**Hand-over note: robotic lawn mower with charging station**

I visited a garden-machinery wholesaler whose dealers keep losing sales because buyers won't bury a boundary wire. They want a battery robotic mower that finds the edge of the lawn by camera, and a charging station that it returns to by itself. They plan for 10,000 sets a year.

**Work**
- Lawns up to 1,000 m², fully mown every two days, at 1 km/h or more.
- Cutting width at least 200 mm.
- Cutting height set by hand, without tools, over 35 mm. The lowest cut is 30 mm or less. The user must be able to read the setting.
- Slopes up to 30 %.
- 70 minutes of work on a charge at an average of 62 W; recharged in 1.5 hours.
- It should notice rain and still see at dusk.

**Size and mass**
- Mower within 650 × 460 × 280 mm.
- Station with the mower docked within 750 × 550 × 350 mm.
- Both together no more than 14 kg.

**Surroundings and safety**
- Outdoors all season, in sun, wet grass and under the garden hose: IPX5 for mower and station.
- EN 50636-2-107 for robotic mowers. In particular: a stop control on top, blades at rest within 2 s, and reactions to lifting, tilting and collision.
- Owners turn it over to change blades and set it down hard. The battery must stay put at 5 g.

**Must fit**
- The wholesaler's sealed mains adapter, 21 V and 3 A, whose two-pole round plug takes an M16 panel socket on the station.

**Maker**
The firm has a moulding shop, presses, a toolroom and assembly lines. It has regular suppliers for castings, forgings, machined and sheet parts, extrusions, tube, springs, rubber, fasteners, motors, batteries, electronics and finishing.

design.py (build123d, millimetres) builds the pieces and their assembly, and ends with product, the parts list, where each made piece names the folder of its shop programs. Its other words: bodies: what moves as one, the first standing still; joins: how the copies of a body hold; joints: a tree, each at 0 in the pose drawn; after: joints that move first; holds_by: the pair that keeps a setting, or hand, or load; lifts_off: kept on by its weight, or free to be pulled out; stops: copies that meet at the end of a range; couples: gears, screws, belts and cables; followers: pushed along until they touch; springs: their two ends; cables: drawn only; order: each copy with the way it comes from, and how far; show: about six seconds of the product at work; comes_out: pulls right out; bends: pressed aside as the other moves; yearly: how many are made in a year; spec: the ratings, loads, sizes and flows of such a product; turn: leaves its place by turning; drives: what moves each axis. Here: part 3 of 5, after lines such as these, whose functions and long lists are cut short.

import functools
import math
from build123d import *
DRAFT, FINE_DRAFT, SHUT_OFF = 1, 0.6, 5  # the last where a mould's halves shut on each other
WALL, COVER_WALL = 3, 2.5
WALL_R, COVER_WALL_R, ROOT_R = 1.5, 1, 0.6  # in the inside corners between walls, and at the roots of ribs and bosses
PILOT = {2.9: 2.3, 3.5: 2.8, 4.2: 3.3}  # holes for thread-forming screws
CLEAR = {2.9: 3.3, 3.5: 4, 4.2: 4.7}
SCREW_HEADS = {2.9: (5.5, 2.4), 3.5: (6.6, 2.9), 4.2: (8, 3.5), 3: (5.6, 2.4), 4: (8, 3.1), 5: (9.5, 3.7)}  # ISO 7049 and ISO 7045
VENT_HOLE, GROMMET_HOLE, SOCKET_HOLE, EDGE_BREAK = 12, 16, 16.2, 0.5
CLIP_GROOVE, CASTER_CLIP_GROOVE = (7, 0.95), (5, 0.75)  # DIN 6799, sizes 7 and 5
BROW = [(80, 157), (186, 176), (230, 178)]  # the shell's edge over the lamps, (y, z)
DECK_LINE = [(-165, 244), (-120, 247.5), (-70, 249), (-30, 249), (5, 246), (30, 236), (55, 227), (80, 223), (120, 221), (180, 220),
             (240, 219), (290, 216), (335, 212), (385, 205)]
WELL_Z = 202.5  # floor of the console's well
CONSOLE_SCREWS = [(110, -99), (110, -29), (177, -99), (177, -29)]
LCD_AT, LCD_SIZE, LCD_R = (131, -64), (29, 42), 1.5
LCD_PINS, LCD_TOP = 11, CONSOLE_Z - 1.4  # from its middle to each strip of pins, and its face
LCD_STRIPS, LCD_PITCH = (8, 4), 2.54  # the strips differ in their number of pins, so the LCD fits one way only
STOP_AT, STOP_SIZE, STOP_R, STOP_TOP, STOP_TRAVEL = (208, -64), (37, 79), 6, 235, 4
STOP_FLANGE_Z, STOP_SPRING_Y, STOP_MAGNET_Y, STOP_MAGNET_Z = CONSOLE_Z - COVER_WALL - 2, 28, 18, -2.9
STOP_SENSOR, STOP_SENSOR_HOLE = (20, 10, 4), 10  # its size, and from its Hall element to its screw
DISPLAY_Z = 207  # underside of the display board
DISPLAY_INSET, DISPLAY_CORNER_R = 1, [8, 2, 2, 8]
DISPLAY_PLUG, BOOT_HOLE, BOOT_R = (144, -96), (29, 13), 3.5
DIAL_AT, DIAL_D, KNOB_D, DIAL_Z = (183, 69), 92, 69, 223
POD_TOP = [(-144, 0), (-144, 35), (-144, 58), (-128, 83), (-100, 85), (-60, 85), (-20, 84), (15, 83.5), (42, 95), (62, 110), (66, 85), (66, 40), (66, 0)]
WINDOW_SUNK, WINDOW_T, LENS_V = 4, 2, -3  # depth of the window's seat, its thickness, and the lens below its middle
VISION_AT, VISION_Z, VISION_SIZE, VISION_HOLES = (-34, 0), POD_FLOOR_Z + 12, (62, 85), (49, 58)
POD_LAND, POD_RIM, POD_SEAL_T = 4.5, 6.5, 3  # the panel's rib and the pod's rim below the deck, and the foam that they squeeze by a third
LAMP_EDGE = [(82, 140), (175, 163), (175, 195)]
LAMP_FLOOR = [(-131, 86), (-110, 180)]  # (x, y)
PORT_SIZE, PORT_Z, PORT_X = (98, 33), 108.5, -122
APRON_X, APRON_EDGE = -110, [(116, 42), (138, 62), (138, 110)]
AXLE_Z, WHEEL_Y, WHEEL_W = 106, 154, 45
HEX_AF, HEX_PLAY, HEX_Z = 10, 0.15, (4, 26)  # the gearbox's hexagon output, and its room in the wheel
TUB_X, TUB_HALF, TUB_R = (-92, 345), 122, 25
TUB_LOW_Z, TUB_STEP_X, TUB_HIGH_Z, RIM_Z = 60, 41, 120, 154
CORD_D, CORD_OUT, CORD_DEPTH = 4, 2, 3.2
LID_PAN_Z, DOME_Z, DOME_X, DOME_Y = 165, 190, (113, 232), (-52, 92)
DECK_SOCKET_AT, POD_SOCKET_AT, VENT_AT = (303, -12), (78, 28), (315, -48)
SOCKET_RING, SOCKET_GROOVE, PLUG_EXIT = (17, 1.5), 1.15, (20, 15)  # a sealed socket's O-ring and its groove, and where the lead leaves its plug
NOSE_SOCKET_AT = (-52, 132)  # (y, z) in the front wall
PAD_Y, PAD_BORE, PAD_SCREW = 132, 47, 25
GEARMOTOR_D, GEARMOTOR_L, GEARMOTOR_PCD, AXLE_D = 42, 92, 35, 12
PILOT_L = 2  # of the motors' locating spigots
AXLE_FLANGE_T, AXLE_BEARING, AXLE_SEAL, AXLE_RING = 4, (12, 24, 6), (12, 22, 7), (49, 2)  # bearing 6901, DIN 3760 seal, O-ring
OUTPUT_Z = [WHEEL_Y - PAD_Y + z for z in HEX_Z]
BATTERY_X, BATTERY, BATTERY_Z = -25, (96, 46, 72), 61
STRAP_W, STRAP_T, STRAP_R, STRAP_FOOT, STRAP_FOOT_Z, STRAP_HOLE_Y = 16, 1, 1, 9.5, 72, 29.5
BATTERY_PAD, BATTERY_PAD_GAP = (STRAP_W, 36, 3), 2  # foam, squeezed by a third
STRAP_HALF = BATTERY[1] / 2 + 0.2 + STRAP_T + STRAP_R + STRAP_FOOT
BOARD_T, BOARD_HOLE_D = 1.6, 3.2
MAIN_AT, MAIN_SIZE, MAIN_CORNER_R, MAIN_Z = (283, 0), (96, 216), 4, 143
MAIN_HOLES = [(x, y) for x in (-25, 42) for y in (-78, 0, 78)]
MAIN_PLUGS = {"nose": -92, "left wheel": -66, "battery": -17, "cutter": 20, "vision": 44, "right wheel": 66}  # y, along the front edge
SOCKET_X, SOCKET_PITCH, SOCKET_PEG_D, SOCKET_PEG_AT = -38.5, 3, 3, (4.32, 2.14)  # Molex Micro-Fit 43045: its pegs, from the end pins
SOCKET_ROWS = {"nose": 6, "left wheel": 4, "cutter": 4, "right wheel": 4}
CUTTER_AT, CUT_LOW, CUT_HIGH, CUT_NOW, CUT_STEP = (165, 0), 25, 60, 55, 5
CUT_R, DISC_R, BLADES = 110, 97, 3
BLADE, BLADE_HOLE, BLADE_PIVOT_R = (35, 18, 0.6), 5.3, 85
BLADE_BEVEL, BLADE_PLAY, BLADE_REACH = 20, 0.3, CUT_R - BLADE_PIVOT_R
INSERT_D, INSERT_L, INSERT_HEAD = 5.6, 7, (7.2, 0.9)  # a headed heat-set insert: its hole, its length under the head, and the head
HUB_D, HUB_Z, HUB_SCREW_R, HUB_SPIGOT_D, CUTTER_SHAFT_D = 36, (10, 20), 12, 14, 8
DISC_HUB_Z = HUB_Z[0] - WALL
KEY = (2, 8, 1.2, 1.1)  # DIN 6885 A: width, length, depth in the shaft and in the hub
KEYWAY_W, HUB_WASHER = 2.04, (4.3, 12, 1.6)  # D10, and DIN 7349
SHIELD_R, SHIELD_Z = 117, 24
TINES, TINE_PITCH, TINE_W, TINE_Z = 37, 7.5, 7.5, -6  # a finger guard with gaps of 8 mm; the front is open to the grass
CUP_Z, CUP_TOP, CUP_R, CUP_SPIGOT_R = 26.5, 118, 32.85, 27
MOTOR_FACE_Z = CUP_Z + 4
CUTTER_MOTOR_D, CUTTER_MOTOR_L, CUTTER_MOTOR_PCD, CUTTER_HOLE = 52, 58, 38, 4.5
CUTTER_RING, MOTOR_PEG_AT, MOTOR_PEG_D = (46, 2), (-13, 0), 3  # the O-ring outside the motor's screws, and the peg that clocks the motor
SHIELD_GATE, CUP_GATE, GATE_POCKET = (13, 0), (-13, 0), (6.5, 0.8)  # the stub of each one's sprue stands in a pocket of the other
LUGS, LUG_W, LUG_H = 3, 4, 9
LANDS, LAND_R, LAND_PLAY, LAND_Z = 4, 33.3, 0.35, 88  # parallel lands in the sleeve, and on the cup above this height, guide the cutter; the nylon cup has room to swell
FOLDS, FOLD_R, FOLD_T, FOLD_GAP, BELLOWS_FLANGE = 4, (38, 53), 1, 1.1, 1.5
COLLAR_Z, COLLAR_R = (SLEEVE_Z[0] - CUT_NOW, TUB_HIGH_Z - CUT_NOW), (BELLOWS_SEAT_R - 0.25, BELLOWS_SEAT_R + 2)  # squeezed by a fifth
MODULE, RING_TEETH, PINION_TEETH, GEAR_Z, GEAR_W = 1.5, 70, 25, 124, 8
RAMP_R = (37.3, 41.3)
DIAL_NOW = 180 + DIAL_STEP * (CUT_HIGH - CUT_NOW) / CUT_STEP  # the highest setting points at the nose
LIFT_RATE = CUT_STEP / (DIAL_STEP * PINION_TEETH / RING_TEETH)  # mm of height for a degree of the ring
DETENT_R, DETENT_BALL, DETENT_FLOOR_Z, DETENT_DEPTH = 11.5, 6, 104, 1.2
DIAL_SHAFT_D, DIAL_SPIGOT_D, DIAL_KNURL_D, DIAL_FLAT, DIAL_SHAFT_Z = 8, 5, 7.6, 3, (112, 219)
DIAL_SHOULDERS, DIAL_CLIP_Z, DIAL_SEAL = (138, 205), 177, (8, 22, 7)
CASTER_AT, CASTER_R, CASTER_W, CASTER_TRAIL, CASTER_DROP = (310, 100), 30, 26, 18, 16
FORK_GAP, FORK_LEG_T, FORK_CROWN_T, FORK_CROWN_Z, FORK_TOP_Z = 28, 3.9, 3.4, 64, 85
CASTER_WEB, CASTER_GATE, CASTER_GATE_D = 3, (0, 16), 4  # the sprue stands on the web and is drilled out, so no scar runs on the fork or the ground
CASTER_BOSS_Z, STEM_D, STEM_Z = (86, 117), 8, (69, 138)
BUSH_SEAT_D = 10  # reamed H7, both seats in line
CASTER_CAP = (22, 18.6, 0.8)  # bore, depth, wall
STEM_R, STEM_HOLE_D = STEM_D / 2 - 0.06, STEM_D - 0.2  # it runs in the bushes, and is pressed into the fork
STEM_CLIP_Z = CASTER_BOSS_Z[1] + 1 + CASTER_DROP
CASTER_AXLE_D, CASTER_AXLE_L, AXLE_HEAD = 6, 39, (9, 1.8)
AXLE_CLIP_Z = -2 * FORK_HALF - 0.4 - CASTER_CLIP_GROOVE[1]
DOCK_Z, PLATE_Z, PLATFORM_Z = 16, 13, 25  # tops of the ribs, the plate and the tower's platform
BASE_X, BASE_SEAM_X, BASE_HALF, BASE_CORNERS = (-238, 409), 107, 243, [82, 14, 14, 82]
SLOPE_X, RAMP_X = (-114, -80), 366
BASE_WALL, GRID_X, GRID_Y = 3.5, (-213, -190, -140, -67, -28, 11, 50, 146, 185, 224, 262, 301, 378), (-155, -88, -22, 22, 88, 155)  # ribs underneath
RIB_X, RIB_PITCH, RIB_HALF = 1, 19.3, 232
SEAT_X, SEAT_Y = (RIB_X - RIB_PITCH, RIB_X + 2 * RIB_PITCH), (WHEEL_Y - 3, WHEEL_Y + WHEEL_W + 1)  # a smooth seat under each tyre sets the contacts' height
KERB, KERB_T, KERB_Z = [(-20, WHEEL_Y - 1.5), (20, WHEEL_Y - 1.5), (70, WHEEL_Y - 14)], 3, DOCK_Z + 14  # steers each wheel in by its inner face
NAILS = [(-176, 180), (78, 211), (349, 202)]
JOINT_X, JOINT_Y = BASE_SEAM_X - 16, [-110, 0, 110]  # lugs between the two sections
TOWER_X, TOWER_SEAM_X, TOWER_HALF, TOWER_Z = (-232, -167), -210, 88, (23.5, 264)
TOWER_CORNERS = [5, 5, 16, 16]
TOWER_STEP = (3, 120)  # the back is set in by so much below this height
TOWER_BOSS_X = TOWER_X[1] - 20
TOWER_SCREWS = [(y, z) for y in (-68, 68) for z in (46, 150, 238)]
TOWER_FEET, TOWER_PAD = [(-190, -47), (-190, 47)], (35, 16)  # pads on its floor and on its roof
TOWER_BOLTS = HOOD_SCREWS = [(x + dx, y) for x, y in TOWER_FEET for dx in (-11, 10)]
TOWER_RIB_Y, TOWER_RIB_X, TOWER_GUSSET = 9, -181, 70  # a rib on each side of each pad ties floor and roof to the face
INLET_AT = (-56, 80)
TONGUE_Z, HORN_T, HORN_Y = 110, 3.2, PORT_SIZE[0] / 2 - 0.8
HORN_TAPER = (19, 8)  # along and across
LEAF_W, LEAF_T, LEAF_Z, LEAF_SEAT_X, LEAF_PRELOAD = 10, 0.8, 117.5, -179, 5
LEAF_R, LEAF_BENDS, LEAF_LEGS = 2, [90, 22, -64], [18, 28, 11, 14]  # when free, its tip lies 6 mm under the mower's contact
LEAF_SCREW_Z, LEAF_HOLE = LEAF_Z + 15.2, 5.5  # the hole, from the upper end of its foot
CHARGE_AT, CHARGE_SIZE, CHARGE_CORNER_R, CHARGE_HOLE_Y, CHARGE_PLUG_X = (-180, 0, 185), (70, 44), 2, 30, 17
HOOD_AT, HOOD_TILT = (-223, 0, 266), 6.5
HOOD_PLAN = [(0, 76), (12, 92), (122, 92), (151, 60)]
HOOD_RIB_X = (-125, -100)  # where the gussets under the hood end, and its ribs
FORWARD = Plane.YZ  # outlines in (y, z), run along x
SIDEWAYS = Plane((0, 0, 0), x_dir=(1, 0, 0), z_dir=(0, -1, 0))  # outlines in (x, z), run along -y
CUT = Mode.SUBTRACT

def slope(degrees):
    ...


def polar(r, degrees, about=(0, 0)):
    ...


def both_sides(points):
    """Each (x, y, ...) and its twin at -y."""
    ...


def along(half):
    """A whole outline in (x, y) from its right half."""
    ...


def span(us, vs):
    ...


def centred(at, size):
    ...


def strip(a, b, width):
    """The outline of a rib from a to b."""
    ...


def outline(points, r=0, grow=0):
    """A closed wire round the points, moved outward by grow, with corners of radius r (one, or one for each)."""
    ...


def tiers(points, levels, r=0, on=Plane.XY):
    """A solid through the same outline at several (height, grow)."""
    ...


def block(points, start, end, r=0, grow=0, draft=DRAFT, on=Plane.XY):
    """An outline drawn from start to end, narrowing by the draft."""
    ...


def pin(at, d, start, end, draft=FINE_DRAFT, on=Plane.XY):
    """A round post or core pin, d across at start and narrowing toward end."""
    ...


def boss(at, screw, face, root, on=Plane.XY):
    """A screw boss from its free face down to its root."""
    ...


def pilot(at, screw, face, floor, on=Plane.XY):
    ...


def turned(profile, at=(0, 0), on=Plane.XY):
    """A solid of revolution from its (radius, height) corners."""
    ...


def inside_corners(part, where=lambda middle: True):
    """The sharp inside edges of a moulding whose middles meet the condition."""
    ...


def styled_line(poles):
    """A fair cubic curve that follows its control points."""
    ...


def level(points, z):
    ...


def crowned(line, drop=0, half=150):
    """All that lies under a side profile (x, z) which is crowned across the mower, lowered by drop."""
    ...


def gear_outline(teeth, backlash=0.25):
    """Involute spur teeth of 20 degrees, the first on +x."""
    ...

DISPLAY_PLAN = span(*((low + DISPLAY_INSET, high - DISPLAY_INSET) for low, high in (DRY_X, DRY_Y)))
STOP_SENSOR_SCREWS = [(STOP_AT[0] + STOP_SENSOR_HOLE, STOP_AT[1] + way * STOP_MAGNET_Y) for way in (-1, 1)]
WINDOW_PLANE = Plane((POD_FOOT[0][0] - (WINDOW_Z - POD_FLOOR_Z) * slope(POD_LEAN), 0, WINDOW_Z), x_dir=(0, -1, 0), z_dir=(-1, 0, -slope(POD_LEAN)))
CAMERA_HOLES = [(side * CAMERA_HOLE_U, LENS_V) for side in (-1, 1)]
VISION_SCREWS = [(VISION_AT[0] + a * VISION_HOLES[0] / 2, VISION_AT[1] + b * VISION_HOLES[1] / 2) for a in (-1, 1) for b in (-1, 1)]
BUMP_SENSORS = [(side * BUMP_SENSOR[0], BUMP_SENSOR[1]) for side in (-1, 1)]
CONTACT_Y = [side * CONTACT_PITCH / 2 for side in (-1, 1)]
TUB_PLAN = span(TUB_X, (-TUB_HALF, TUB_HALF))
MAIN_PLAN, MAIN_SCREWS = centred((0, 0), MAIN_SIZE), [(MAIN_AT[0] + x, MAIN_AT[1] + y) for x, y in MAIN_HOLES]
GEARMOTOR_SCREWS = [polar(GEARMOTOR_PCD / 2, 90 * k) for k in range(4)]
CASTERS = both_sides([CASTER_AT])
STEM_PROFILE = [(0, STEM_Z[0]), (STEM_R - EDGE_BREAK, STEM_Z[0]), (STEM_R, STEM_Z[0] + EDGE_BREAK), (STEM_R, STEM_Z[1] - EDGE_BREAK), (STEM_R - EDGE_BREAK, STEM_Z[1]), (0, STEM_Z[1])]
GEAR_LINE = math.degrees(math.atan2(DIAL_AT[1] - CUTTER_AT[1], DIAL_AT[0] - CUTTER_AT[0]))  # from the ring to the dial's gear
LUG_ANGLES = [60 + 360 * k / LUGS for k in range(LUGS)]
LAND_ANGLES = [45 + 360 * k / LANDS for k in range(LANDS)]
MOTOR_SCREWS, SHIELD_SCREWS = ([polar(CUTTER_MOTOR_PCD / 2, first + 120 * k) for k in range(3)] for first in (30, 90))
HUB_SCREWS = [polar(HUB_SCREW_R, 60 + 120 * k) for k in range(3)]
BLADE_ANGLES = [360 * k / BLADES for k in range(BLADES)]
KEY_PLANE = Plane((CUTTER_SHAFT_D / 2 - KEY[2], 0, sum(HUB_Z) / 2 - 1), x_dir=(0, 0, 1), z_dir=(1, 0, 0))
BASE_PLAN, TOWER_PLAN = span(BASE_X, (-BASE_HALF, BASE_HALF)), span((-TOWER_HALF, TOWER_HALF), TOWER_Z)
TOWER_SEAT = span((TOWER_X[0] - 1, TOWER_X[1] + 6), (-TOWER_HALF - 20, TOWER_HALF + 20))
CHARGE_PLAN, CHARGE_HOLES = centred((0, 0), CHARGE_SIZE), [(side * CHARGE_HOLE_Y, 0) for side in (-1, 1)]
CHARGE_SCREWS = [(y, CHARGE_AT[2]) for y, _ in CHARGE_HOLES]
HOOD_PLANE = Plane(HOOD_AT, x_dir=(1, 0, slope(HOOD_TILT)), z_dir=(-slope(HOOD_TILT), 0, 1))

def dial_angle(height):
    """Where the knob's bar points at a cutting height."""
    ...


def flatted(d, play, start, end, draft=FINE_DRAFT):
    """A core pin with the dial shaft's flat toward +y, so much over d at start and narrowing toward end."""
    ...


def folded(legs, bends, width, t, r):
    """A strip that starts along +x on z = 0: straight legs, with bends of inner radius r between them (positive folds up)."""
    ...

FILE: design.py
def make_contact_spring():
    """A leaf that runs out along the station's tongue and humps up under the mower's contact."""
    with BuildPart() as leaf:
        add(folded(LEAF_LEGS, LEAF_BENDS, LEAF_W, LEAF_T, LEAF_R))
        add(pin((LEAF_HOLE, 0), CLEAR[2.9], 0, LEAF_T, 0), mode=CUT)
    return leaf.part


# ======== Height adjustment


def ramp_height(turn):
    """The ramp's top, so many degrees past the place where a lug rests on it."""
    lean = math.atan(LIFT_RATE / math.radians(RAMP_R[0] + 0.3))
    return CUT_NOW + CUP_TOP - LUG_H + LUG_W / 2 - LUG_W / 2 / math.cos(lean) - LIFT_RATE * turn


def make_lift_ring():
    """A spur gear with three helical ramps, on which the motor cup's lugs ride."""
    first, last = -(CUT_HIGH - CUT_NOW) / LIFT_RATE - 5, (CUT_NOW - CUT_LOW) / LIFT_RATE + 4
    web_top, top = GEAR_Z + WALL, ramp_height(first) + 1
    with BuildPart() as ramps:
        sections = []
        for k in range(12):
            turn, lean = first + (last - first) * k / 11, -0.8 + k / 11
            corners = [(34, lean, web_top - 1), (45, lean, web_top - 1), (45, 0, ramp_height(turn)), (34, 0, ramp_height(turn))]
            sections.append(Wire.make_polygon(corners).rotate(Axis.Z, turn))
        add([Solid.make_loft(sections).rotate(Axis.Z, a) for a in LUG_ANGLES])
        add(turned([(RAMP_R[0], GEAR_Z), (RAMP_R[1], GEAR_Z), (RAMP_R[1] - 0.5, top), (RAMP_R[0] + 0.5, top)]), mode=Mode.INTERSECT)
    with BuildPart() as ring:
        with BuildSketch(Plane.XY.offset(GEAR_Z)):
            add(gear_outline(RING_TEETH).rotate(Axis.Z, GEAR_LINE))
        extrude(amount=GEAR_W)
        add([pin((0, 0), MODULE * RING_TEETH - 9, GEAR_Z + GEAR_W, web_top), pin((0, 0), 2 * RAMP_R[0] - 0.3, GEAR_Z, web_top, -DRAFT)], mode=CUT)
        add(ramps.part)
    return ring.part


def make_dial_gear():
    """Its underside has a notch for the detent ball at each height; x is the way that the knob points."""
    notch_r = DETENT_BALL / 2 * (math.sqrt(2) - 1) + DETENT_DEPTH  # of a 90 degree cone
    with BuildPart() as gear:
        with BuildSketch(Plane.XY.offset(GEAR_Z)):
            add(gear_outline(PINION_TEETH).rotate(Axis.Z, GEAR_LINE + 180 + 180 / PINION_TEETH - DIAL_NOW))
        extrude(amount=GEAR_W)
        add(pin((0, 0), MODULE * PINION_TEETH - 8.5, GEAR_Z + GEAR_W, GEAR_Z + 3.4), mode=CUT)
        add(pin((0, 0), 13.4, GEAR_Z + 1, DIAL_SHOULDERS[0]))
        add(flatted(DIAL_SHAFT_D, 0.3, DIAL_SHOULDERS[0], GEAR_Z), mode=CUT)
        add([pin(polar(DETENT_R, -dial_angle(h)), 2 * notch_r, GEAR_Z, GEAR_Z + DETENT_DEPTH + 0.3, 45) for h in range(CUT_LOW, CUT_HIGH + 1, CUT_STEP)], mode=CUT)
    return gear.part


def make_dial_shaft():
    """The knob's end is knurled, and turned down so that the knurl passes the lid's seal."""
    (low, high), r, knurl_r, c = DIAL_SHAFT_Z, DIAL_SHAFT_D / 2, DIAL_KNURL_D / 2, EDGE_BREAK
    with BuildPart() as shaft:
        with BuildSketch(Plane.XZ):
            Polygon((0, low), (DIAL_SPIGOT_D / 2 - c, low), (DIAL_SPIGOT_D / 2, low + c), (DIAL_SPIGOT_D / 2, GEAR_Z), (r - c, GEAR_Z), (r, GEAR_Z + c), (r, DIAL_CLIP_Z), (CLIP_GROOVE[0] / 2, DIAL_CLIP_Z),
                    (CLIP_GROOVE[0] / 2, DIAL_CLIP_Z + CLIP_GROOVE[1]), (r, DIAL_CLIP_Z + CLIP_GROOVE[1]), (r, DIAL_SHOULDERS[1] - 1), (knurl_r, DIAL_SHOULDERS[1]),
                    (knurl_r, high - c), (knurl_r - c, high), (0, high), align=None)
        revolve(axis=Axis.Z)
        add([block(span((-r, r), (DIAL_FLAT, r)), *zs, draft=0) for zs in ((GEAR_Z, DIAL_SHOULDERS[0]), (DIAL_SHOULDERS[1], high))], mode=CUT)
    return shaft.part

# ======== Cutter


def make_motor_cup():
    foot_r, seat_z = CUP_R - (CUP_TOP - CUP_Z) * slope(0.5), CUP_Z + BELLOWS_FLANGE - 0.2
    with BuildPart() as cup:
        with BuildSketch(Plane.XZ):
            Polygon((8.1, CUP_Z), (CUP_SPIGOT_R - 0.4, CUP_Z), (CUP_SPIGOT_R + 0.1, seat_z), (foot_r, seat_z), (CUP_R, CUP_TOP), (CUP_R - 2.6, CUP_TOP), (foot_r - 2.9, MOTOR_FACE_Z),
                    (8.9, MOTOR_FACE_Z), (8.1, MOTOR_FACE_Z - 0.8), align=None)
            with Locations((sum(CUTTER_RING) / 2, MOTOR_FACE_Z - 0.75)):
                Rectangle(2.7, 1.5, mode=CUT)
        revolve(axis=Axis.Z)
        fillet(inside_corners(cup.part, lambda p: p.Z > MOTOR_FACE_Z - 0.1), WALL_R)
        crest = LAND_R - LAND_PLAY
        land = Solid.make_loft([Wire.make_polygon(level(span((CUP_R - 1.5, r), (-w, w)), z)) for z, r, w in ((LAND_Z - 5, foot_r, 0.55), (LAND_Z, crest, 0.6), (CUP_TOP, crest, 0.9))], ruled=True)
        add([land.rotate(Axis.Z, a) for a in LAND_ANGLES] + [pin(MOTOR_PEG_AT, MOTOR_PEG_D, MOTOR_FACE_Z - 1, MOTOR_FACE_Z + 3.5, 4)])
        with BuildSketch(Plane.YZ.offset(CUP_R - 2)) as lug:
            with Locations((0, CUP_TOP - LUG_H + LUG_W / 2)):
                Circle(LUG_W / 2)
            Polygon((-LUG_W / 2, CUP_TOP - LUG_H + LUG_W / 2), (LUG_W / 2, CUP_TOP - LUG_H + LUG_W / 2), (LUG_W / 2 + 0.08, CUP_TOP), (-LUG_W / 2 - 0.08, CUP_TOP), align=None)
        add([Solid.extrude(lug.sketch.face(), (RAMP_R[1] + 2.5 - CUP_R, 0, 0)).rotate(Axis.Z, a) for a in LUG_ANGLES])
        add([pin(p, CUTTER_HOLE, CUP_Z, MOTOR_FACE_Z, 0) for p in MOTOR_SCREWS + SHIELD_SCREWS], mode=CUT)
        add(pin(SHIELD_GATE, GATE_POCKET[0], CUP_Z, CUP_Z + GATE_POCKET[1], 20), mode=CUT)
    return cup.part


def bellows_folds(depth=0):
    """The U-shaped folds of the bellows' section, depth inside its outer face."""
    low = CUP_Z + BELLOWS_FLANGE + 1
    step = (COLLAR_Z[0] - 1 - low) / (2 * FOLDS)
    return [(FOLD_R[k % 2] - depth, low + k * step + way * (FOLD_GAP / 2 + (FOLD_T - depth if k % 2 else depth))) for k in range(2 * FOLDS + 1) for way in (-1, 1)][1:-1]


def make_bellows():
    foot, outer, inner = CUP_Z + BELLOWS_FLANGE, bellows_folds(), bellows_folds(FOLD_T)
    with BuildPart() as bellows:
        with BuildSketch(Plane.XZ):
            Polygon((CUP_SPIGOT_R + 0.3, CUP_Z), (FOLD_R[0], CUP_Z), *outer, (COLLAR_R[1], COLLAR_Z[0]), (COLLAR_R[1], COLLAR_Z[1]), (COLLAR_R[0], COLLAR_Z[1]), (COLLAR_R[0], COLLAR_Z[0] - 0.1),
                    *inner[::-1], (FOLD_R[0] - FOLD_T, foot), (CUP_SPIGOT_R + 0.3, foot), align=None)
        revolve(axis=Axis.Z)
    return bellows.part


def make_blade_shield():
    """The heads of the motor's three screws stand in its large holes, and locate it."""
    head_r = SCREW_HEADS[4][0] / 2 + 0.15
    with BuildPart() as shield:
        with BuildSketch(Plane.XZ):
            Polygon((6.5, SHIELD_Z), (38, SHIELD_Z), (108, 16.5), (SHIELD_R - 2.9, 11.5), (SHIELD_R - 2.5, 3), (SHIELD_R, 3), (SHIELD_R - 0.4, 12.6), (109.2, 18.9), (38.2, CUP_Z), (6.5, CUP_Z), align=None)
        revolve(axis=Axis.Z)
        add([block(strip(polar(SHIELD_R - 2.3, a), polar(SHIELD_R - 0.2, a), TINE_W), 3.5, TINE_Z) for a in (TINE_PITCH * (k - TINES // 2) for k in range(TINES))])
        add([pin(p, CUTTER_HOLE, SHIELD_Z, CUP_Z, 0) for p in SHIELD_SCREWS]
            + [turned([(0, SHIELD_Z), (head_r, SHIELD_Z), (head_r, CUP_Z - 0.8), (head_r + 0.8, CUP_Z), (0, CUP_Z)], p) for p in MOTOR_SCREWS], mode=CUT)
        add(pin(CUP_GATE, GATE_POCKET[0], CUP_Z, CUP_Z - GATE_POCKET[1], 20), mode=CUT)
    return shield.part


def make_disc_hub():
    with BuildPart() as hub:
        with BuildSketch(Plane.XZ):
            bore, c = CUTTER_SHAFT_D / 2, EDGE_BREAK
            Polygon((bore, DISC_HUB_Z), (HUB_SPIGOT_D / 2 - c, DISC_HUB_Z), (HUB_SPIGOT_D / 2, DISC_HUB_Z + c), (HUB_SPIGOT_D / 2, HUB_Z[0]), (HUB_D / 2 - c, HUB_Z[0]), (HUB_D / 2, HUB_Z[0] + c),
                    (HUB_D / 2, HUB_Z[1]), (bore, HUB_Z[1]), align=None)
        revolve(axis=Axis.Z)
        add(block(span((0, bore + KEY[3]), (-KEYWAY_W / 2, KEYWAY_W / 2)), DISC_HUB_Z, HUB_Z[1], draft=0), mode=CUT)
        add([pin(p, 4, *HUB_Z, 0) for p in HUB_SCREWS], mode=CUT)
    return hub.part


def make_blade_disc():
    pad_z = BLADE[2] + BLADE_PLAY + INSERT_HEAD[1]
    pivots = [polar(BLADE_PIVOT_R, a) for a in BLADE_ANGLES]
    with BuildPart() as disc:
        with BuildSketch(Plane.XZ):
            Polygon((HUB_SPIGOT_D / 2 + 0.05, DISC_HUB_Z), (24, DISC_HUB_Z), (55, 3), (DISC_R, 3), (DISC_R - 0.15, 9), (DISC_R - 2.3, 9), (DISC_R - 2.5, 6), (55.2, 6), (24.2, HUB_Z[0]),
                    (HUB_SPIGOT_D / 2 + 0.05, HUB_Z[0]), align=None)
        revolve(axis=Axis.Z)
        add([pin(p, 12.6, 3, z, DRAFT) for p in pivots for z in (pad_z, pad_z + INSERT_L + 3.5)] + [block(strip(polar(40, a), polar(DISC_R - 1.5, a), 2), 5.9, 9) for a in range(0, 360, 60)])
        add([pin(p, INSERT_D, pad_z, pad_z + INSERT_L + 1.2, 0) for p in pivots] + [pin(p, 4.5, DISC_HUB_Z, HUB_Z[0], 0) for p in HUB_SCREWS], mode=CUT)
    return disc.part


def make_blade():
    """Ground along both edges, for either way of turning; the origin is its pivot."""
    long, wide, thick = BLADE
    with BuildPart() as blade:
        with BuildSketch(Plane.YZ.offset(BLADE_REACH - long)):
            Trapezoid(wide, thick, BLADE_BEVEL, align=(Align.CENTER, Align.MIN))
        extrude(amount=long)
        add(pin((0, 0), BLADE_HOLE, 0, thick, 0), mode=CUT)
    return blade.part


# ======== Casters


def stem_hole():
    """Cored, and drilled to size."""
    r = STEM_HOLE_D / 2
    return turned([(0, STEM_Z[0] - r * slope(31)), (r, STEM_Z[0]), (r, FORK_TOP_Z), (0, FORK_TOP_Z)])


def make_caster_fork():
    crown_top, crown = FORK_CROWN_Z + FORK_CROWN_T, (-12, CASTER_TRAIL + 10)
    with BuildPart() as fork:
        with BuildSketch(SIDEWAYS):
            add(Face(outline([(crown[0], crown_top), (crown[0] + 0.3, FORK_CROWN_Z - 4), (CASTER_TRAIL - 4.5, CASTER_R - 8), (CASTER_TRAIL + 8, CASTER_R - 8), (crown[1], crown_top)], [0, 4, 7, 7, 0])))
        extrude(amount=FORK_GAP, both=True)
        add(block(centred((0, 0), (100, FORK_GAP + 2 * FORK_LEG_T)), crown_top, 0, draft=0.55), mode=Mode.INTERSECT)
        add(block(centred((0, 0), (100, FORK_GAP)), FORK_CROWN_Z, 0, draft=-0.55), mode=CUT)
        add([pin((0, 0), 15, crown_top - 1, FORK_TOP_Z)] + [block(strip(polar(6, a), polar(r, a), 2.4), crown_top - 1, crown_top + 12) for a, r in ((0, 22), (90, 15), (270, 15))])
        add([stem_hole(), pin((0, 0), 4, STEM_Z[0], crown_top - 1),
             pin((CASTER_TRAIL, CASTER_R), CASTER_AXLE_D + 0.1, -FORK_GAP, FORK_GAP, 0, SIDEWAYS)], mode=CUT)
    return fork.part


def make_caster_wheel():
    half, hub = CASTER_W / 2, FORK_GAP / 2
    with BuildPart() as wheel:
        with BuildSketch(Plane.XZ) as section:
            with BuildLine():
                ThreePointArc((CASTER_R, 0), (CASTER_R - 0.6, half / 2), (CASTER_R - 2.6, half))
                Polyline((CASTER_R - 2.6, half), (CASTER_R - 4.2, half), (CASTER_R - 4.4, CASTER_WEB / 2), (6, CASTER_WEB / 2), (5.7, hub), (CASTER_AXLE_D / 2 + 0.26, hub), (CASTER_AXLE_D / 2 + 0.12, 0), (CASTER_R, 0))
            make_face()
            mirror(section.sketch, Plane.XZ)
        revolve(axis=Axis.Z)
        add([block(strip(polar(5, a), polar(CASTER_R - 3.5, a), 1.9), 0, z) for a in range(0, 360, 60) for z in (3 - half, half - 3)])
        add(pin(CASTER_GATE, CASTER_GATE_D, -half, half, 0), mode=CUT)
    return wheel.part


def make_caster_stem():
    with BuildPart() as stem:
        with BuildSketch(Plane.XZ):
            Polygon(*STEM_PROFILE, align=None)
            with Locations((CLIP_GROOVE[0] / 2, STEM_CLIP_Z)):
                Rectangle(STEM_R, CLIP_GROOVE[1], align=Align.MIN, mode=CUT)
        revolve(axis=Axis.Z)
    return stem.part


def make_caster_axle():
    """Its head bears on z = 0."""
    r, groove_r = CASTER_AXLE_D / 2, CASTER_CLIP_GROOVE[0] / 2
    with BuildPart() as axle:
        with BuildSketch(Plane.XZ):
            Polygon((0, -CASTER_AXLE_L), (r - EDGE_BREAK, -CASTER_AXLE_L), (r, EDGE_BREAK - CASTER_AXLE_L), (r, AXLE_CLIP_Z), (groove_r, AXLE_CLIP_Z), (groove_r, AXLE_CLIP_Z + CASTER_CLIP_GROOVE[1]),
                    (r, AXLE_CLIP_Z + CASTER_CLIP_GROOVE[1]), (r, 0), (AXLE_HEAD[0] / 2, 0), (AXLE_HEAD[0] / 2, AXLE_HEAD[1] - 0.5), (AXLE_HEAD[0] / 2 - 0.5, AXLE_HEAD[1]), (0, AXLE_HEAD[1]), align=None)
        revolve(axis=Axis.Z)
    return axle.part


# ======== Circuit boards, bare


def board(plan, holes, r, pegs=()):
    with BuildPart() as bare:
        with BuildSketch():
            add(Face(outline(plan, r)))
            with Locations(*holes):
                Circle(BOARD_HOLE_D / 2, mode=CUT)
            for peg in pegs:
                with Locations(peg):
                    Circle(SOCKET_PEG_D / 2, mode=CUT)
        extrude(amount=BOARD_T)
    return bare.part


def make_main_board():
    pegs = [(SOCKET_X - SOCKET_PEG_AT[0], MAIN_PLUGS[name] + side * (SOCKET_PITCH * (row - 1) / 2 - SOCKET_PEG_AT[1])) for name, row in SOCKET_ROWS.items() for side in (-1, 1)]
    return board(MAIN_PLAN, MAIN_HOLES, MAIN_CORNER_R, pegs)


def make_display_board():
    return board(DISPLAY_PLAN, CONSOLE_SCREWS, DISPLAY_CORNER_R)


def make_charge_board():
    return board(CHARGE_PLAN, CHARGE_HOLES, CHARGE_CORNER_R)


# ======== Charging station


def base_skin(depth=0):
    """Both sections of the base as one body: platform, slope, plate and ramp."""
    top = [(-300, PLATFORM_Z), (SLOPE_X[0], PLATFORM_Z), (SLOPE_X[1], PLATE_Z), (RAMP_X, PLATE_Z), (BASE_X[1] + 9, 2.4)]
    profile = block([(-300, -30), *top, (top[-1][0], -30)], -300, 300, grow=-depth, draft=0, on=SIDEWAYS)
    plan = tiers(BASE_PLAN, [(-depth, -depth + depth * 0.14), (PLATFORM_Z - 4 - depth * 0.4, -3 - depth), (PLATFORM_Z + 1, -8 - depth * 1.4)], BASE_CORNERS)
    return profile & plan


def nail_cups(out, places):
    return [pin(p, 23 + 2 * out, PLATFORM_Z + 2, BASE_WALL - out, 3) for p in places]


def base_section(x0, x1, seam_x):
    """One section, hollowed, with its tread ribs, the grid of ribs under it and its nail holes."""
    nails = [p for p in both_sides(NAILS) if x0 < p[0] < x1]
    inside = (x0 + BASE_WALL, x1) if seam_x == x0 else (x0, x1 - BASE_WALL)
    seats = [span(SEAT_X, [side * y for y in SEAT_Y]) for side in (-1, 1) if x0 < SEAT_X[0]]
    with BuildPart() as room:
        add(base_skin(BASE_WALL))
        fillet([edge for edge in room.edges() if (edge @ 0.5).Z > BASE_WALL and abs((edge @ 0.5).Y) > BASE_HALF / 2 and abs((edge % 0.5).Z) < 0.5], WALL_R)  # inside the rim
        add([block(seat, PLATE_Z - BASE_WALL - 1, DOCK_Z - BASE_WALL, 2, -2, 10) for seat in seats])
        add(block(span(inside, (-300, 300)), -4, 40), mode=Mode.INTERSECT)
        grid = [span((x - 0.8, x + 0.8), (-300, 300)) for x in GRID_X if x0 < x < x1]
        grid += [span((x0 - 5, x1 + 5), (y - 0.8, y + 0.8)) for y in GRID_Y]
        add([block(rib, 0, 30, draft=-FINE_DRAFT) for rib in grid], mode=CUT)
        add(nail_cups(COVER_WALL, nails) + [block(TOWER_SEAT, PLATFORM_Z, TOWER_Z[0] - BASE_WALL, 12, 2.5, 10)], mode=CUT)
    with BuildPart() as section:
        add(base_skin())
        add(block(span((x0, x1), (-300, 300)), 0, 40, grow=-0.1, draft=FINE_DRAFT), mode=Mode.INTERSECT)
        ribs = []
        for x in (RIB_X + k * RIB_PITCH for k in range(-2, 19)):
            half = min([RIB_HALF] + [y - 14 for nail_x, y in NAILS if abs(nail_x - x) < 13])
            if x0 < x < x1:
                ribs.append(block(centred((x, 0), (4.4, 2 * half)), PLATE_Z - 0.5, DOCK_Z, 2, draft=10))
        add(ribs + [block(seat, PLATE_Z - 0.5, DOCK_Z, draft=10) for seat in seats])
        add(room.part, mode=CUT)
        add(nail_cups(0, nails) + [pin(p, 11, -1, 5, 0) for p in nails], mode=CUT)
    return section.part


def joint_lug(y, grow=0):
    return block(span((JOINT_X - 4.5, BASE_SEAM_X + 2), (y - 4.5, y + 4.5)), -grow, PLATE_Z - BASE_WALL, [2, 0, 0, 2], grow)


def make_base_front():
    with BuildPart() as base:
        add(base_section(BASE_X[0] - 10, BASE_SEAM_X, BASE_SEAM_X))
        for side in (-1, 1):  # the kerbs, each with three buttresses
            add([block([(x, side * y) for x, y in KERB] + [(x, side * (y - KERB_T)) for x, y in KERB[::-1]], PLATE_Z - 0.5, KERB_Z)]
                + [block(span((x - 1.2, x + 1.2), (side * (y - 11), side * (y - 1.5))), PLATE_Z - 0.5, KERB_Z - 3) for x, y in ((-9, KERB[0][1]), (11, KERB[1][1]), (49, KERB[1][1] - 7.2))])
        add(block(TOWER_SEAT, PLATFORM_Z + 1, TOWER_Z[0], 12, draft=10), mode=CUT)
        add([joint_lug(y, 0.4) for y in JOINT_Y], mode=CUT)
        add([pin((JOINT_X, y), CLEAR[3.5], PLATE_Z - 4, PLATE_Z + 1, 0) for y in JOINT_Y] + [pin(p, 5.5, TOWER_Z[0] - BASE_WALL - 1, PLATFORM_Z, 0) for p in TOWER_BOLTS], mode=CUT)
    return base.part


def make_base_rear():
    ramp = (PLATE_Z - 2.4) / (BASE_X[1] + 9 - RAMP_X)
    studs = [(RAMP_X + 9 + 14 * row, 26 * (k + row % 2 / 2)) for row in range(3) for k in range(-9, 9) if abs(k + row % 2 / 2) < 8.9]
    with BuildPart() as lugs:  # reach under the front section
        add([joint_lug(y) for y in JOINT_Y])
        add([block(span((JOINT_X + 4, BASE_SEAM_X - 0.5), (y - 2.2, y + 2.2)), 0, PLATE_Z - BASE_WALL - 2.5, 1) for y in JOINT_Y], mode=CUT)
    with BuildPart() as base:
        add(base_section(BASE_SEAM_X, BASE_X[1] + 10, BASE_SEAM_X))
        add([pin((x, y), 4.6, PLATE_Z - (x - RAMP_X) * ramp - 1, PLATE_Z - (x - RAMP_X) * ramp + 2.2, 18) for x, y in studs])
        add(lugs.part)
        add([pilot((JOINT_X, y), 3.5, PLATE_Z - BASE_WALL, -1) for y in JOINT_Y], mode=CUT)
    return base.part


def tower_wall(x):
    """From the outside of a pad to the drafted inside of the tower's floor or roof."""
    return COVER_WALL + 0.6 + (x - TOWER_SEAM_X) * slope(DRAFT)


def tower_front_skin(depth=0):
    """Only its outside has a step."""
    face, bevel_x = TOWER_X[1] - depth, TOWER_X[1] - 3 - depth * 0.4
    if depth:
        sides = [(x, COVER_WALL - depth - tower_wall(x)) for x in (TOWER_SEAM_X - depth, bevel_x)]
    else:
        sides = [(TOWER_SEAM_X, 0), (TOWER_SEAM_X + 10, -0.2), (TOWER_SEAM_X + 10.6, -0.8), (bevel_x, -1.3)]
    return tiers(TOWER_PLAN, [*sides, (face, -4 - depth * 0.5)], TOWER_CORNERS, FORWARD)


def horn_fin(side, z, inner_y):
    """A level fin whose tapered edge steers the mower's nose to the middle."""
    sections = [(TOWER_X[1] - 1, HORN_Y + 0.3, 0), (PORT_X - HORN_TAPER[0], HORN_Y, 0.3), (PORT_X - 1, HORN_Y - HORN_TAPER[1] - 0.6, 0.5)]
    return Solid.make_loft([outline(span((side * (inner_y + less), side * y), (z + less, z + HORN_T - less))).moved(FORWARD.offset(x).location) for x, y, less in sections], ruled=True)


def make_tower_front():
    (low, high), inside, horn_y = TOWER_Z, TOWER_X[1] - 1, HORN_Y - HORN_TAPER[1]
    with BuildPart() as ribs:
        add([block(span((y + way * TOWER_RIB_Y - 1.1, y + way * TOWER_RIB_Y + 1.1), TOWER_Z), inside, TOWER_SEAM_X + 2, draft=0.55, on=FORWARD) for _, y in TOWER_FEET for way in (-1, 1)])
        add(block([(TOWER_SEAM_X, low + 8), (TOWER_RIB_X, low + TOWER_GUSSET), (TOWER_RIB_X, high - TOWER_GUSSET), (TOWER_SEAM_X, high - 8)], -100, 100, draft=0, on=SIDEWAYS), mode=CUT)
        add(tower_front_skin(1.5), mode=Mode.INTERSECT)
    with BuildPart() as tower:
        add(tower_front_skin())
        add([block(centred(p, TOWER_PAD), z, z + way * 2.5, draft=0) for p in TOWER_FEET for z, way in ((low, 1), (high, -1))])  # feet, and pads under the hood
        add(tower_front_skin(COVER_WALL), mode=CUT)
        fillet(inside_corners(tower.part, lambda p: p.X > TOWER_X[1] - 2 * COVER_WALL), COVER_WALL_R)
        add(ribs.part)
        add([boss(p, 3.5, TOWER_BOSS_X, inside, FORWARD) for p in TOWER_SCREWS] + [boss(p, 2.9, CHARGE_AT[0], inside, FORWARD) for p in CHARGE_SCREWS]
            + [boss((y, LEAF_SCREW_Z), 2.9, LEAF_SEAT_X, inside, FORWARD) for y in CONTACT_Y])
        add([block(span((-30, 30), (TONGUE_Z, TONGUE_Z + 3.4)), inside, PORT_X - 9, 1, draft=FINE_DRAFT, on=FORWARD)]  # the tongue that enters the mower's nose
            + [block(centred((y, TONGUE_Z + 6), (HORN_T, 9)), inside, PORT_X - 9, draft=FINE_DRAFT, on=FORWARD) for y in (-29, 0, 29)]
            + [block(span((side * (horn_y - HORN_T), side * horn_y), (TONGUE_Z + 4.5, TONGUE_Z + 22)), inside, PORT_X, 1, draft=FINE_DRAFT, on=FORWARD) for side in (-1, 1)]  # horns that stop it
            + [horn_fin(side, TONGUE_Z + dz, y) for side in (-1, 1) for dz, y in ((6, 29), (17.5, horn_y - 2.2))])
        fillet(inside_corners(tower.part, lambda p: abs(p.Y) < TOWER_HALF - 10 and low + 2 < p.Z < high - 2), ROOT_R)
        add([pilot(p, 3.5, TOWER_BOSS_X, inside - 1.5, FORWARD) for p in TOWER_SCREWS] + [pilot(p, 2.9, CHARGE_AT[0], inside - 1.5, FORWARD) for p in CHARGE_SCREWS]
            + [pilot((y, LEAF_SCREW_Z), 2.9, LEAF_SEAT_X, inside - 1, FORWARD) for y in CONTACT_Y]
            + [block(centred((y, LEAF_Z + 2.4), (LEAF_W + 1, 7.6)), TOWER_X[1] - 3, TOWER_X[1] + 1, draft=0, on=FORWARD) for y in CONTACT_Y]
            + [pin(p, 5.5, low - 1, low + 5, 0) for p in TOWER_BOLTS] + [pin(p, CLEAR[3.5], high - 5, high + 1, 0) for p in HOOD_SCREWS], mode=CUT)
    return tower.part


def tower_back_skin(depth=0):
    back = TOWER_X[0] + depth
    body = tiers(TOWER_PLAN, [(TOWER_SEAM_X + depth, -depth)] + [(back + (12 - depth) * (1 - math.sin(a)), -0.3 - depth - (12 - depth) * (1 - math.cos(a)))
                                                                 for a in (k * math.pi / 12 for k in range(7))], TOWER_CORNERS, FORWARD)
    deep, z = TOWER_STEP
    return body - block([(-250, 0), (TOWER_X[0] + deep, 0), (TOWER_X[0] + deep, z - 5), (TOWER_X[0] - deep, z + 8), (-250, z + 8)], -120, 120, grow=depth, draft=0, on=SIDEWAYS)


def tower_wells(out):
    return [pin(p, 10.4 + 2 * out, TOWER_X[0] - 1, TOWER_BOSS_X - COVER_WALL + out, DRAFT, FORWARD) for p in TOWER_SCREWS]


def make_tower_back():
    with BuildPart() as tower:
        add(tower_back_skin())
        add(tower_back_skin(COVER_WALL), mode=CUT)
        add([well & tower_back_skin(1) for well in tower_wells(COVER_WALL)]
            + [well & block(span((-100, 100), (0, 300)), TOWER_SEAM_X - 2, -100, draft=0, on=FORWARD) for well in tower_wells(COVER_WALL)])
        fillet(inside_corners(tower.part, lambda p: p.X > TOWER_X[0] + 1), ROOT_R)
        add(tower_wells(0) + [pin(p, CLEAR[3.5], TOWER_BOSS_X - 4, TOWER_BOSS_X + 1, 0, FORWARD) for p in TOWER_SCREWS]
            + [pin(INLET_AT, 16.2, TOWER_X[0], TOWER_X[0] + 9, 0, FORWARD)], mode=CUT)
    return tower.part


def hood_skin(depth=0):
    """A bevelled frame round a sunken field, with a raised wedge down its middle."""
    plan = along(HOOD_PLAN)
    frame = tiers(plan, [(-depth, -depth), (7 - depth * 0.3, -1.5 - depth), (14 - depth, -9 - depth * 0.5)], [8, 8, 14, 14, 14, 14, 8, 8], HOOD_PLANE)
    field = tiers(along([(20, 68), (114, 70), (130, 50)]), [(10.5 - depth, -4 + depth * 0.4), (15 - depth, 2 + depth * 0.4)], 8, HOOD_PLANE)
    wedge = Solid.make_loft([outline(along(half), 3, -depth * 0.4).moved(HOOD_PLANE.offset(z - depth).location)
                             for half, z in (([(16, 30), (122, 60)], 9.5), ([(40, 12), (104, 36)], 20))], ruled=True)
    return frame - field + wedge


def hood_height(x):
    """Of the hood's lower edge."""
    return HOOD_AT[2] + (x - HOOD_AT[0]) * slope(HOOD_TILT)


def make_hood():
    """Two bosses and a rib stand on each of the tower's pads; the rib runs on under the overhang."""
    roof, (back, front) = TOWER_Z[1], (TOWER_FEET[0][0] + way * TOWER_PAD[0] / 2 for way in (-1, 1))
    with BuildPart() as posts:
        add([block(span((back, HOOD_RIB_X[1]), (y - 0.8, y + 0.8)), roof, 300, draft=-0.55) for _, y in TOWER_FEET])
        add(block([(front, roof), (HOOD_RIB_X[0], hood_height(HOOD_RIB_X[0]) + 1), (0, hood_height(0) + 1), (0, roof - 1), (front, roof - 1)], -100, 100, draft=0, on=SIDEWAYS), mode=CUT)
        add([boss(p, 3.5, roof, 300) for p in HOOD_SCREWS])
        add(hood_skin(1.2) + block(span((-50, 200), (-70, 70)), -30, 0, draft=0, on=HOOD_PLANE), mode=Mode.INTERSECT)
    with BuildPart() as hood:
        add(hood_skin())
        add(hood_skin(COVER_WALL), mode=CUT)
        fillet(inside_corners(hood.part), COVER_WALL_R)
        add(posts.part)
        fillet(inside_corners(hood.part), ROOT_R)
        add([pilot(p, 3.5, roof, hood_height(p[0]) + 8) for p in HOOD_SCREWS], mode=CUT)
    return hood.part


# ======== Bought parts, modelled simply


@functools.cache
def make_screw(d, length):
    """A pan head with a cross recess; thread-forming screws are pointed."""
    head_d, head_h = SCREW_HEADS[d]
    tip = [(0.1 * d, -length), (d / 2, 0.8 * d - length)] if d in PILOT else [(0.38 * d, -length), (d / 2, 0.12 * d - length)]
    with BuildPart() as screw:
        add(turned([(0, -length), *tip, (d / 2, 0), (head_d / 2, 0), (head_d / 2, 0.55 * head_h), (0.33 * head_d, head_h), (0, head_h)]))
        with BuildSketch(Plane.XY.offset(head_h)):
            Rectangle(0.55 * head_d, 0.13 * head_d)
            Rectangle(0.13 * head_d, 0.55 * head_d)
        extrude(amount=-0.5 * head_h, mode=CUT)
    return screw.part


@functools.cache
def make_ring(bore, outside, high):
    """A washer, bearing ring, insert, clamp band or fitted coil spring, standing on z = 0."""
    with BuildPart() as ring:
        with BuildSketch():
            Circle(outside / 2)
            Circle(bore / 2, mode=CUT)
        extrude(amount=high)
    return ring.part


def make_nut(d, flats, high):
    with BuildPart() as nut:
        with BuildSketch():
            RegularPolygon(flats / 2, 6, major_radius=False)
            Circle(d / 2, mode=CUT)
        extrude(amount=high)
    return nut.part


def make_clip(groove, outside, thick):
    with BuildPart() as clip:
        with BuildSketch():
            Circle(outside / 2)
            Circle(groove / 2, mode=CUT)
            with Locations((outside / 2, 0)):
                Rectangle(outside, 0.86 * groove, mode=CUT)
        extrude(amount=thick)
    return clip.part


def make_magnet(d):
    return pin((0, 0), d, 0, 3, 0)


def make_caster_cap():
    """Its mouth lies on z = 0."""
    r, deep, wall = CASTER_CAP[0] / 2, *CASTER_CAP[1:]
    return turned([(r, 0), (r + wall, 0), (r + wall, deep), (r, deep + wall), (0, deep + wall), (0, deep), (r, deep)])


def make_battery_pad():
    return block(centred((0, 0), BATTERY_PAD[:2]), 0, BATTERY_PAD[2], draft=0)


def make_lip_seal(d, outside, wide):
    """Its closed side lies on z = 0."""
    return turned([(d / 2 + 1.2, 0), (outside / 2, 0), (outside / 2, wide), (outside / 2 - 1.3, wide), (outside / 2 - 1.3, 1.5), (d / 2 + 2.2, 1.5), (d / 2 + 2, wide - 1), (d / 2 + 0.6, wide - 1), (d / 2, wide - 2.2)])


def make_bush():
    """Its bore is that which it has once it is pressed into a 10 H7 seat."""
    r = BUSH_SEAT_D / 2 + 0.02
    return turned([(4.02, -9), (4.7, -9), (r, -8.2), (r, 0), (7.5, 0), (7.5, 1), (4.02, 1)])


def push_in(hole, head):
    """A rubber plug that snaps into a hole in a 3 mm wall; its head bears on z = 0."""
    r = hole / 2
    return turned([(0, head), (r + 1.4, head), (r + 2, head - 0.8), (r + 2, 0), (r, 0), (r, -WALL), (r + 0.9, -WALL), (r + 0.9, -WALL - 0.5), (r - 0.6, -WALL - 2), (0, -WALL - 2)])


def make_grommet():
    """Moulded onto its lead, which leaves its head sideways; the lead's plug passes the same hole."""
    return push_in(GROMMET_HOLE, 8)


def make_vent():
    """A hollow plug that a membrane closes."""
    return push_in(VENT_HOLE, 2) - pin((0, 0), 8, -WALL - 2, 1.7, 0)


def make_plug_boot():
    """Moulded round the display's plug; z = 0 lies under the floor that it snaps into."""
    plan = centred((0, 0), BOOT_HOLE)
    levels = [(-3.5, 1), (-0.01, 1.5), (0, 0.35), (COVER_WALL, 0.35), (COVER_WALL + 0.01, 0.8), (COVER_WALL + 1.5, -0.5)]
    return tiers(plan, levels, BOOT_R) - block(plan, -2, 5, BOOT_R, -1.5, 0)


def make_lead_socket():
    """Put through its wall from inside, with its pigtail; z = 0 is the wall's outer face."""
    groove = [(SOCKET_RING[0] / 2 - 0.2, -WALL), (SOCKET_RING[0] / 2 - 0.2, -WALL - SOCKET_GROOVE), (SOCKET_RING[0] / 2 + 1.9, -WALL - SOCKET_GROOVE), (SOCKET_RING[0] / 2 + 1.9, -WALL)]
    return turned([(0, -9), (7, -9), (7, -5.5), (11.5, -5.5), (11.5, -WALL), *groove[::-1], (8, -WALL), (8, 4.5), (7, 4.5), (7, 10), (6.5, 10.5), (0, 10.5)])


def make_lead_plug():
    """An angled plug with a screwed collar; its lead leaves along +x."""
    body = turned([(7, 4.5), (9, 4.5), (9, 11), (7.5, 12), (7.5, 19.5), (6, 21), (0, 21), (0, 11), (7, 11)])
    return body + pin((0, PLUG_EXIT[1]), 8, 0, PLUG_EXIT[0], 2, FORWARD)


def make_pod_seal():
    """A square foam strip that is stuck all round the pod's rim."""
    rim, edge = crowned(DECK_LINE, POD_RIM), styled_line(level(POD_TOP, 0))
    rails = []
    for inset, rise in ((0, 0), (0, POD_SEAL_T), (POD_SEAL_T, POD_SEAL_T), (POD_SEAL_T, 0)):
        plan = [edge @ u + (edge % u).cross(Vector(0, 0, inset)) for u in (k / 48 for k in range(49))]
        half = [(p.X, p.Y, max(hit.Z for hit, _ in rim.find_intersection_points(Axis(p, (0, 0, 1)))) + rise) for p in plan]
        rails.append(Edge.make_spline([*half, *((x, -y, z) for x, y, z in half[-2:0:-1])], periodic=True, parameters=list(range(97))))
    return Solid(Shell([Face.make_surface_from_curves(a, b) for a, b in zip(rails, rails[1:] + rails[:1])])).fix()


def make_lid_seal():
    path = outline(TUB_PLAN, TUB_R, CORD_OUT)
    return Solid.sweep(Face(Wire.make_circle(CORD_D / 2, Plane(path @ 0, z_dir=path % 0))), path)

def make_gearmotor():
    """Motor, Hall sensors and gearbox; its mounting face lies on z = 0."""
    r = GEARMOTOR_D / 2
    with BuildPart() as case:
        add(turned([(0, -GEARMOTOR_L), (r - 2, -GEARMOTOR_L), (r - 0.5, 1.5 - GEARMOTOR_L), (r - 0.5, -48), (r, -48), (r, 0), (AXLE_BEARING[1] / 2 - 0.03, 0), (AXLE_BEARING[1] / 2 - 0.03, PILOT_L),
                    (10, PILOT_L), (10, 0), (AXLE_D / 2 + 0.03, 0), (AXLE_D / 2 + 0.03, -20), (0, -20)]))
        add([pin(p, 3, 0, -8, 0) for p in GEARMOTOR_SCREWS], mode=CUT)
    return case.part


def make_gearmotor_output():
    with BuildPart() as shaft:
        add(pin((0, 0), AXLE_D, -19.9, OUTPUT_Z[0], 0))
        with BuildSketch(Plane.XY.offset(OUTPUT_Z[0])):
            RegularPolygon(HEX_AF / 2, 6, major_radius=False)
        extrude(amount=OUTPUT_Z[1] - OUTPUT_Z[0])
        add(pin((0, 0), 5, OUTPUT_Z[1], OUTPUT_Z[1] - 14, 0), mode=CUT)
    return shaft.part


def make_cutter_motor():
    r, top = CUTTER_MOTOR_D / 2, MOTOR_FACE_Z + CUTTER_MOTOR_L
    with BuildPart() as motor:
        add(turned([(5.03, MOTOR_FACE_Z - PILOT_L), (8, MOTOR_FACE_Z - PILOT_L), (8, MOTOR_FACE_Z), (r, MOTOR_FACE_Z), (r, top - 2), (r - 2, top), (0, top), (0, top - 8), (5.03, top - 8)]))
        add([pin(p, 4, MOTOR_FACE_Z, MOTOR_FACE_Z + 8, 0) for p in MOTOR_SCREWS + SHIELD_SCREWS] + [pin(MOTOR_PEG_AT, MOTOR_PEG_D, MOTOR_FACE_Z, MOTOR_FACE_Z + 4, 0)], mode=CUT)
    return motor.part


def make_key():
    with BuildPart() as key:
        with BuildSketch():
            SlotOverall(KEY[1], KEY[0])
        extrude(amount=KEY[0])
    return key.part


def make_cutter_rotor():
    end, top = DISC_HUB_Z + 0.5, MOTOR_FACE_Z + CUTTER_MOTOR_L - 8.1
    with BuildPart() as rotor:
        add(turned([(2, end), (CUTTER_SHAFT_D / 2 - 0.01, end), (CUTTER_SHAFT_D / 2 - 0.01, HUB_Z[1]), (5, HUB_Z[1]), (5, top), (0, top), (0, end + 10), (2, end + 10)]))
        add(make_key().moved(KEY_PLANE.location), mode=CUT)
    return rotor.part


def make_blade_screw():
    """The blade swings on its shoulder; the head's bearing face is z = 0."""
    shoulder = BLADE[2] + BLADE_PLAY
    with BuildPart() as screw:
        add(turned([(0, -shoulder - 6), (2, -shoulder - 6), (2, -shoulder), (2.5, -shoulder), (2.5, 0), (4.5, 0), (4.5, 1.2), (3.2, 2.2), (0, 2.2)]))
        with BuildSketch(Plane.XY.offset(2.2)):
            Rectangle(4.4, 1)
            Rectangle(1, 4.4)
        extrude(amount=-1.3, mode=CUT)
    return screw.part


def make_blade_insert():
    """The blade screw's shoulder bears on its head, at z = 0. The knurl, 6.3 across, melts into the hole and isn't drawn"""
    (head_d, head_t), r = INSERT_HEAD, INSERT_D / 2
    return turned([(2, 0), (head_d / 2, 0), (head_d / 2, head_t), (r, head_t), (r, head_t + INSERT_L), (2, head_t + INSERT_L)])


def make_battery():
    return tiers(centred((0, 0), BATTERY[:2]), [(0, 0), (BATTERY[2] - 1.5, 0), (BATTERY[2], -1.5)], 5)


def make_vision_module():
    with BuildPart() as module:
        add(board(centred((0, 0), VISION_SIZE), [(x - VISION_AT[0], y - VISION_AT[1]) for x, y in VISION_SCREWS], 3))
        add([block(centred((0, 0), (36, 40)), BOARD_T, 5, draft=0), block(centred((0, 35), (18, 12)), BOARD_T, 4.5, draft=0), block(centred((26, 0), (7, 16)), BOARD_T, 7, draft=0)]
            + [block(centred((x, 0), (1.5, 40)), 5, 16, draft=0) for x in range(-17, 18, 5)])  # heat sink, radio and socket
    return module.part


def make_camera():
    """The front of its board lies on z = 0; the lens has an M12 x 0.5 thread."""
    with BuildPart() as camera:
        add(board(centred((0, 0), (36, 24)), [(u, 0) for u, _ in CAMERA_HOLES], 2).moved(Location((0, 0, -BOARD_T))))
        add([block(centred((0, 0), (15, 15)), 0, 5, draft=0), turned([(0, 5), (6, 5), (6, 9), (7, 9), (7, 14), (4.6, 14), (3.6, 13), (0, 13.8)])])
    return camera.part


def make_lcd():
    """Stands on the display board by its two pin strips."""
    high = LCD_TOP - DISPLAY_Z - BOARD_T
    with BuildPart() as lcd:
        add(block(centred((0, 0), LCD_SIZE), high - 6, high, LCD_R, -0.1, 0))
        add([block(centred((side * LCD_PINS, 0), (2.5, 2.5 * pins)), 0, high - 6, draft=0) for side, pins in zip((-1, 1), LCD_STRIPS)])
    return lcd.part


def make_led_strip(length):
    with BuildPart() as tape:
        add(block(centred((0, 0), (length, 4)), 0, 0.5, draft=0))
        add([block(centred((k * 13.5, 0), (3.5, 2.8)), 0.5, 1.4, draft=0) for k in range(-int(length / 27 - 0.2), int(length / 27 - 0.2) + 1)])
    return tape.part


def make_bump_sensor():
    """Its screw hole is the origin, on the boss's face."""
    with BuildPart() as sensor:
        add([block(span((-6, 6), (-5, 13)), 0, 3, 2, draft=0), block(span((-6, 6), (3.6, 13)), -6, 0, 2, draft=0)])
        add(pin((0, 0), CLEAR[2.9], 0, 3, 0), mode=CUT)
    return sensor.part


def make_stop_sensor():
    """Its screw hole is the origin, on the well's floor."""
    long, wide, high = STOP_SENSOR
    with BuildPart() as sensor:
        add(block(span((4 - long, 4), (-wide / 2, wide / 2)), 0, high, 1.5, draft=0))
        add(pin((0, 0), CLEAR[2.9], 0, high, 0), mode=CUT)
    return sensor.part


def make_ring_terminal():
    with BuildPart() as terminal:
        with BuildSketch():
            Circle(4)
            with Locations((6, 0)):
                Rectangle(10, 3.6)
            Circle(2.15, mode=CUT)
        extrude(amount=0.8)
        add(block(span((6.5, 15), (-2, 2)), 0, 4, 0.8, draft=0))
    return terminal.part


def make_inlet():
    """Its shoulder bears on z = 0, outside the tower."""
    return turned([(0, -12), (8, -12), (8, 0), (9.2, 0), (9.2, 2), (7.2, 2), (7.2, 12), (9.2, 12.5), (9.2, 16), (8, 17), (5.5, 17), (5.5, 5), (0, 5)])


# ======== Places

SIDES = ("left", "right")
MOWER = Pos(0, 0, DOCK_Z)
FROM_BELOW, FROM_AHEAD, FROM_BEHIND = Rot(180, 0, 0), Rot(0, -90, 0), Rot(0, 90, 0)  # the side that a screw is driven from
AXLES = [MOWER * Location((0, side * PAD_Y, AXLE_Z), (-side * 90, 0, 90 + side * 90)) for side in (-1, 1)]
WHEELS = [axle * Pos(0, 0, WHEEL_Y - PAD_Y) for axle in AXLES]
CUTTER = MOWER * Pos(*CUTTER_AT, CUT_NOW)
PIVOTS = [CUTTER * Rot(0, 0, a) * Pos(BLADE_PIVOT_R, 0, 0) for a in BLADE_ANGLES]
DIAL = MOWER * Pos(*DIAL_AT, 0) * Rot(0, 0, DIAL_NOW)
FORKS = [MOWER * Pos(*p, 0) for p in CASTERS]
CASTER_HUBS = [fork * Pos(CASTER_TRAIL, 0, CASTER_R) * Rot(90, 0, 0) for fork in FORKS]
BAY_PLACE = MOWER * Pos(BATTERY_X, 0, 0)
STRAP = BAY_PLACE * Pos(0, -STRAP_HALF, STRAP_FOOT_Z) * Rot(0, 0, 90)
WINDOW = MOWER * WINDOW_PLANE.offset(-WINDOW_SUNK).location
STOP = MOWER * Pos(*STOP_AT, STOP_FLANGE_Z)
SENSOR_X = APRON_X + WALL + 6
SENSORS = [MOWER * FORWARD.offset(SENSOR_X).location * Pos(y, z - 6, 0) for y, z in BUMP_SENSORS]
SOCKETS = [MOWER * Pos(TUB_X[0] + (RIM_Z - NOSE_SOCKET_AT[1]) * slope(DRAFT), *NOSE_SOCKET_AT) * Rot(0, -90 - DRAFT, 0) * Rot(0, 0, 90),
           *(MOWER * Pos(*p, LID_PAN_Z) * Rot(0, 0, -90) for p in (DECK_SOCKET_AT, POD_SOCKET_AT))]
STOP_SENSORS = [MOWER * Pos(*p, WELL_Z) for p in STOP_SENSOR_SCREWS]
INLET = Pos(TOWER_X[0] + TOWER_STEP[0], *INLET_AT) * FROM_AHEAD
CHARGER = Plane(CHARGE_AT, x_dir=(0, -1, 0), z_dir=(-1, 0, 0)).location
LEAVES = [Plane((LEAF_SEAT_X - LEAF_T, y, LEAF_SCREW_Z + LEAF_HOLE), x_dir=(0, 0, -1), z_dir=(1, 0, 0)).location for y in CONTACT_Y]
CENTRE_LAMP = MOWER * Plane((LAMP_FLOOR[0][0], 0, (LAMP_EDGE[0][1] + BROW[0][1]) / 2), x_dir=(0, -1, 0), z_dir=(-1, 0, 0)).location
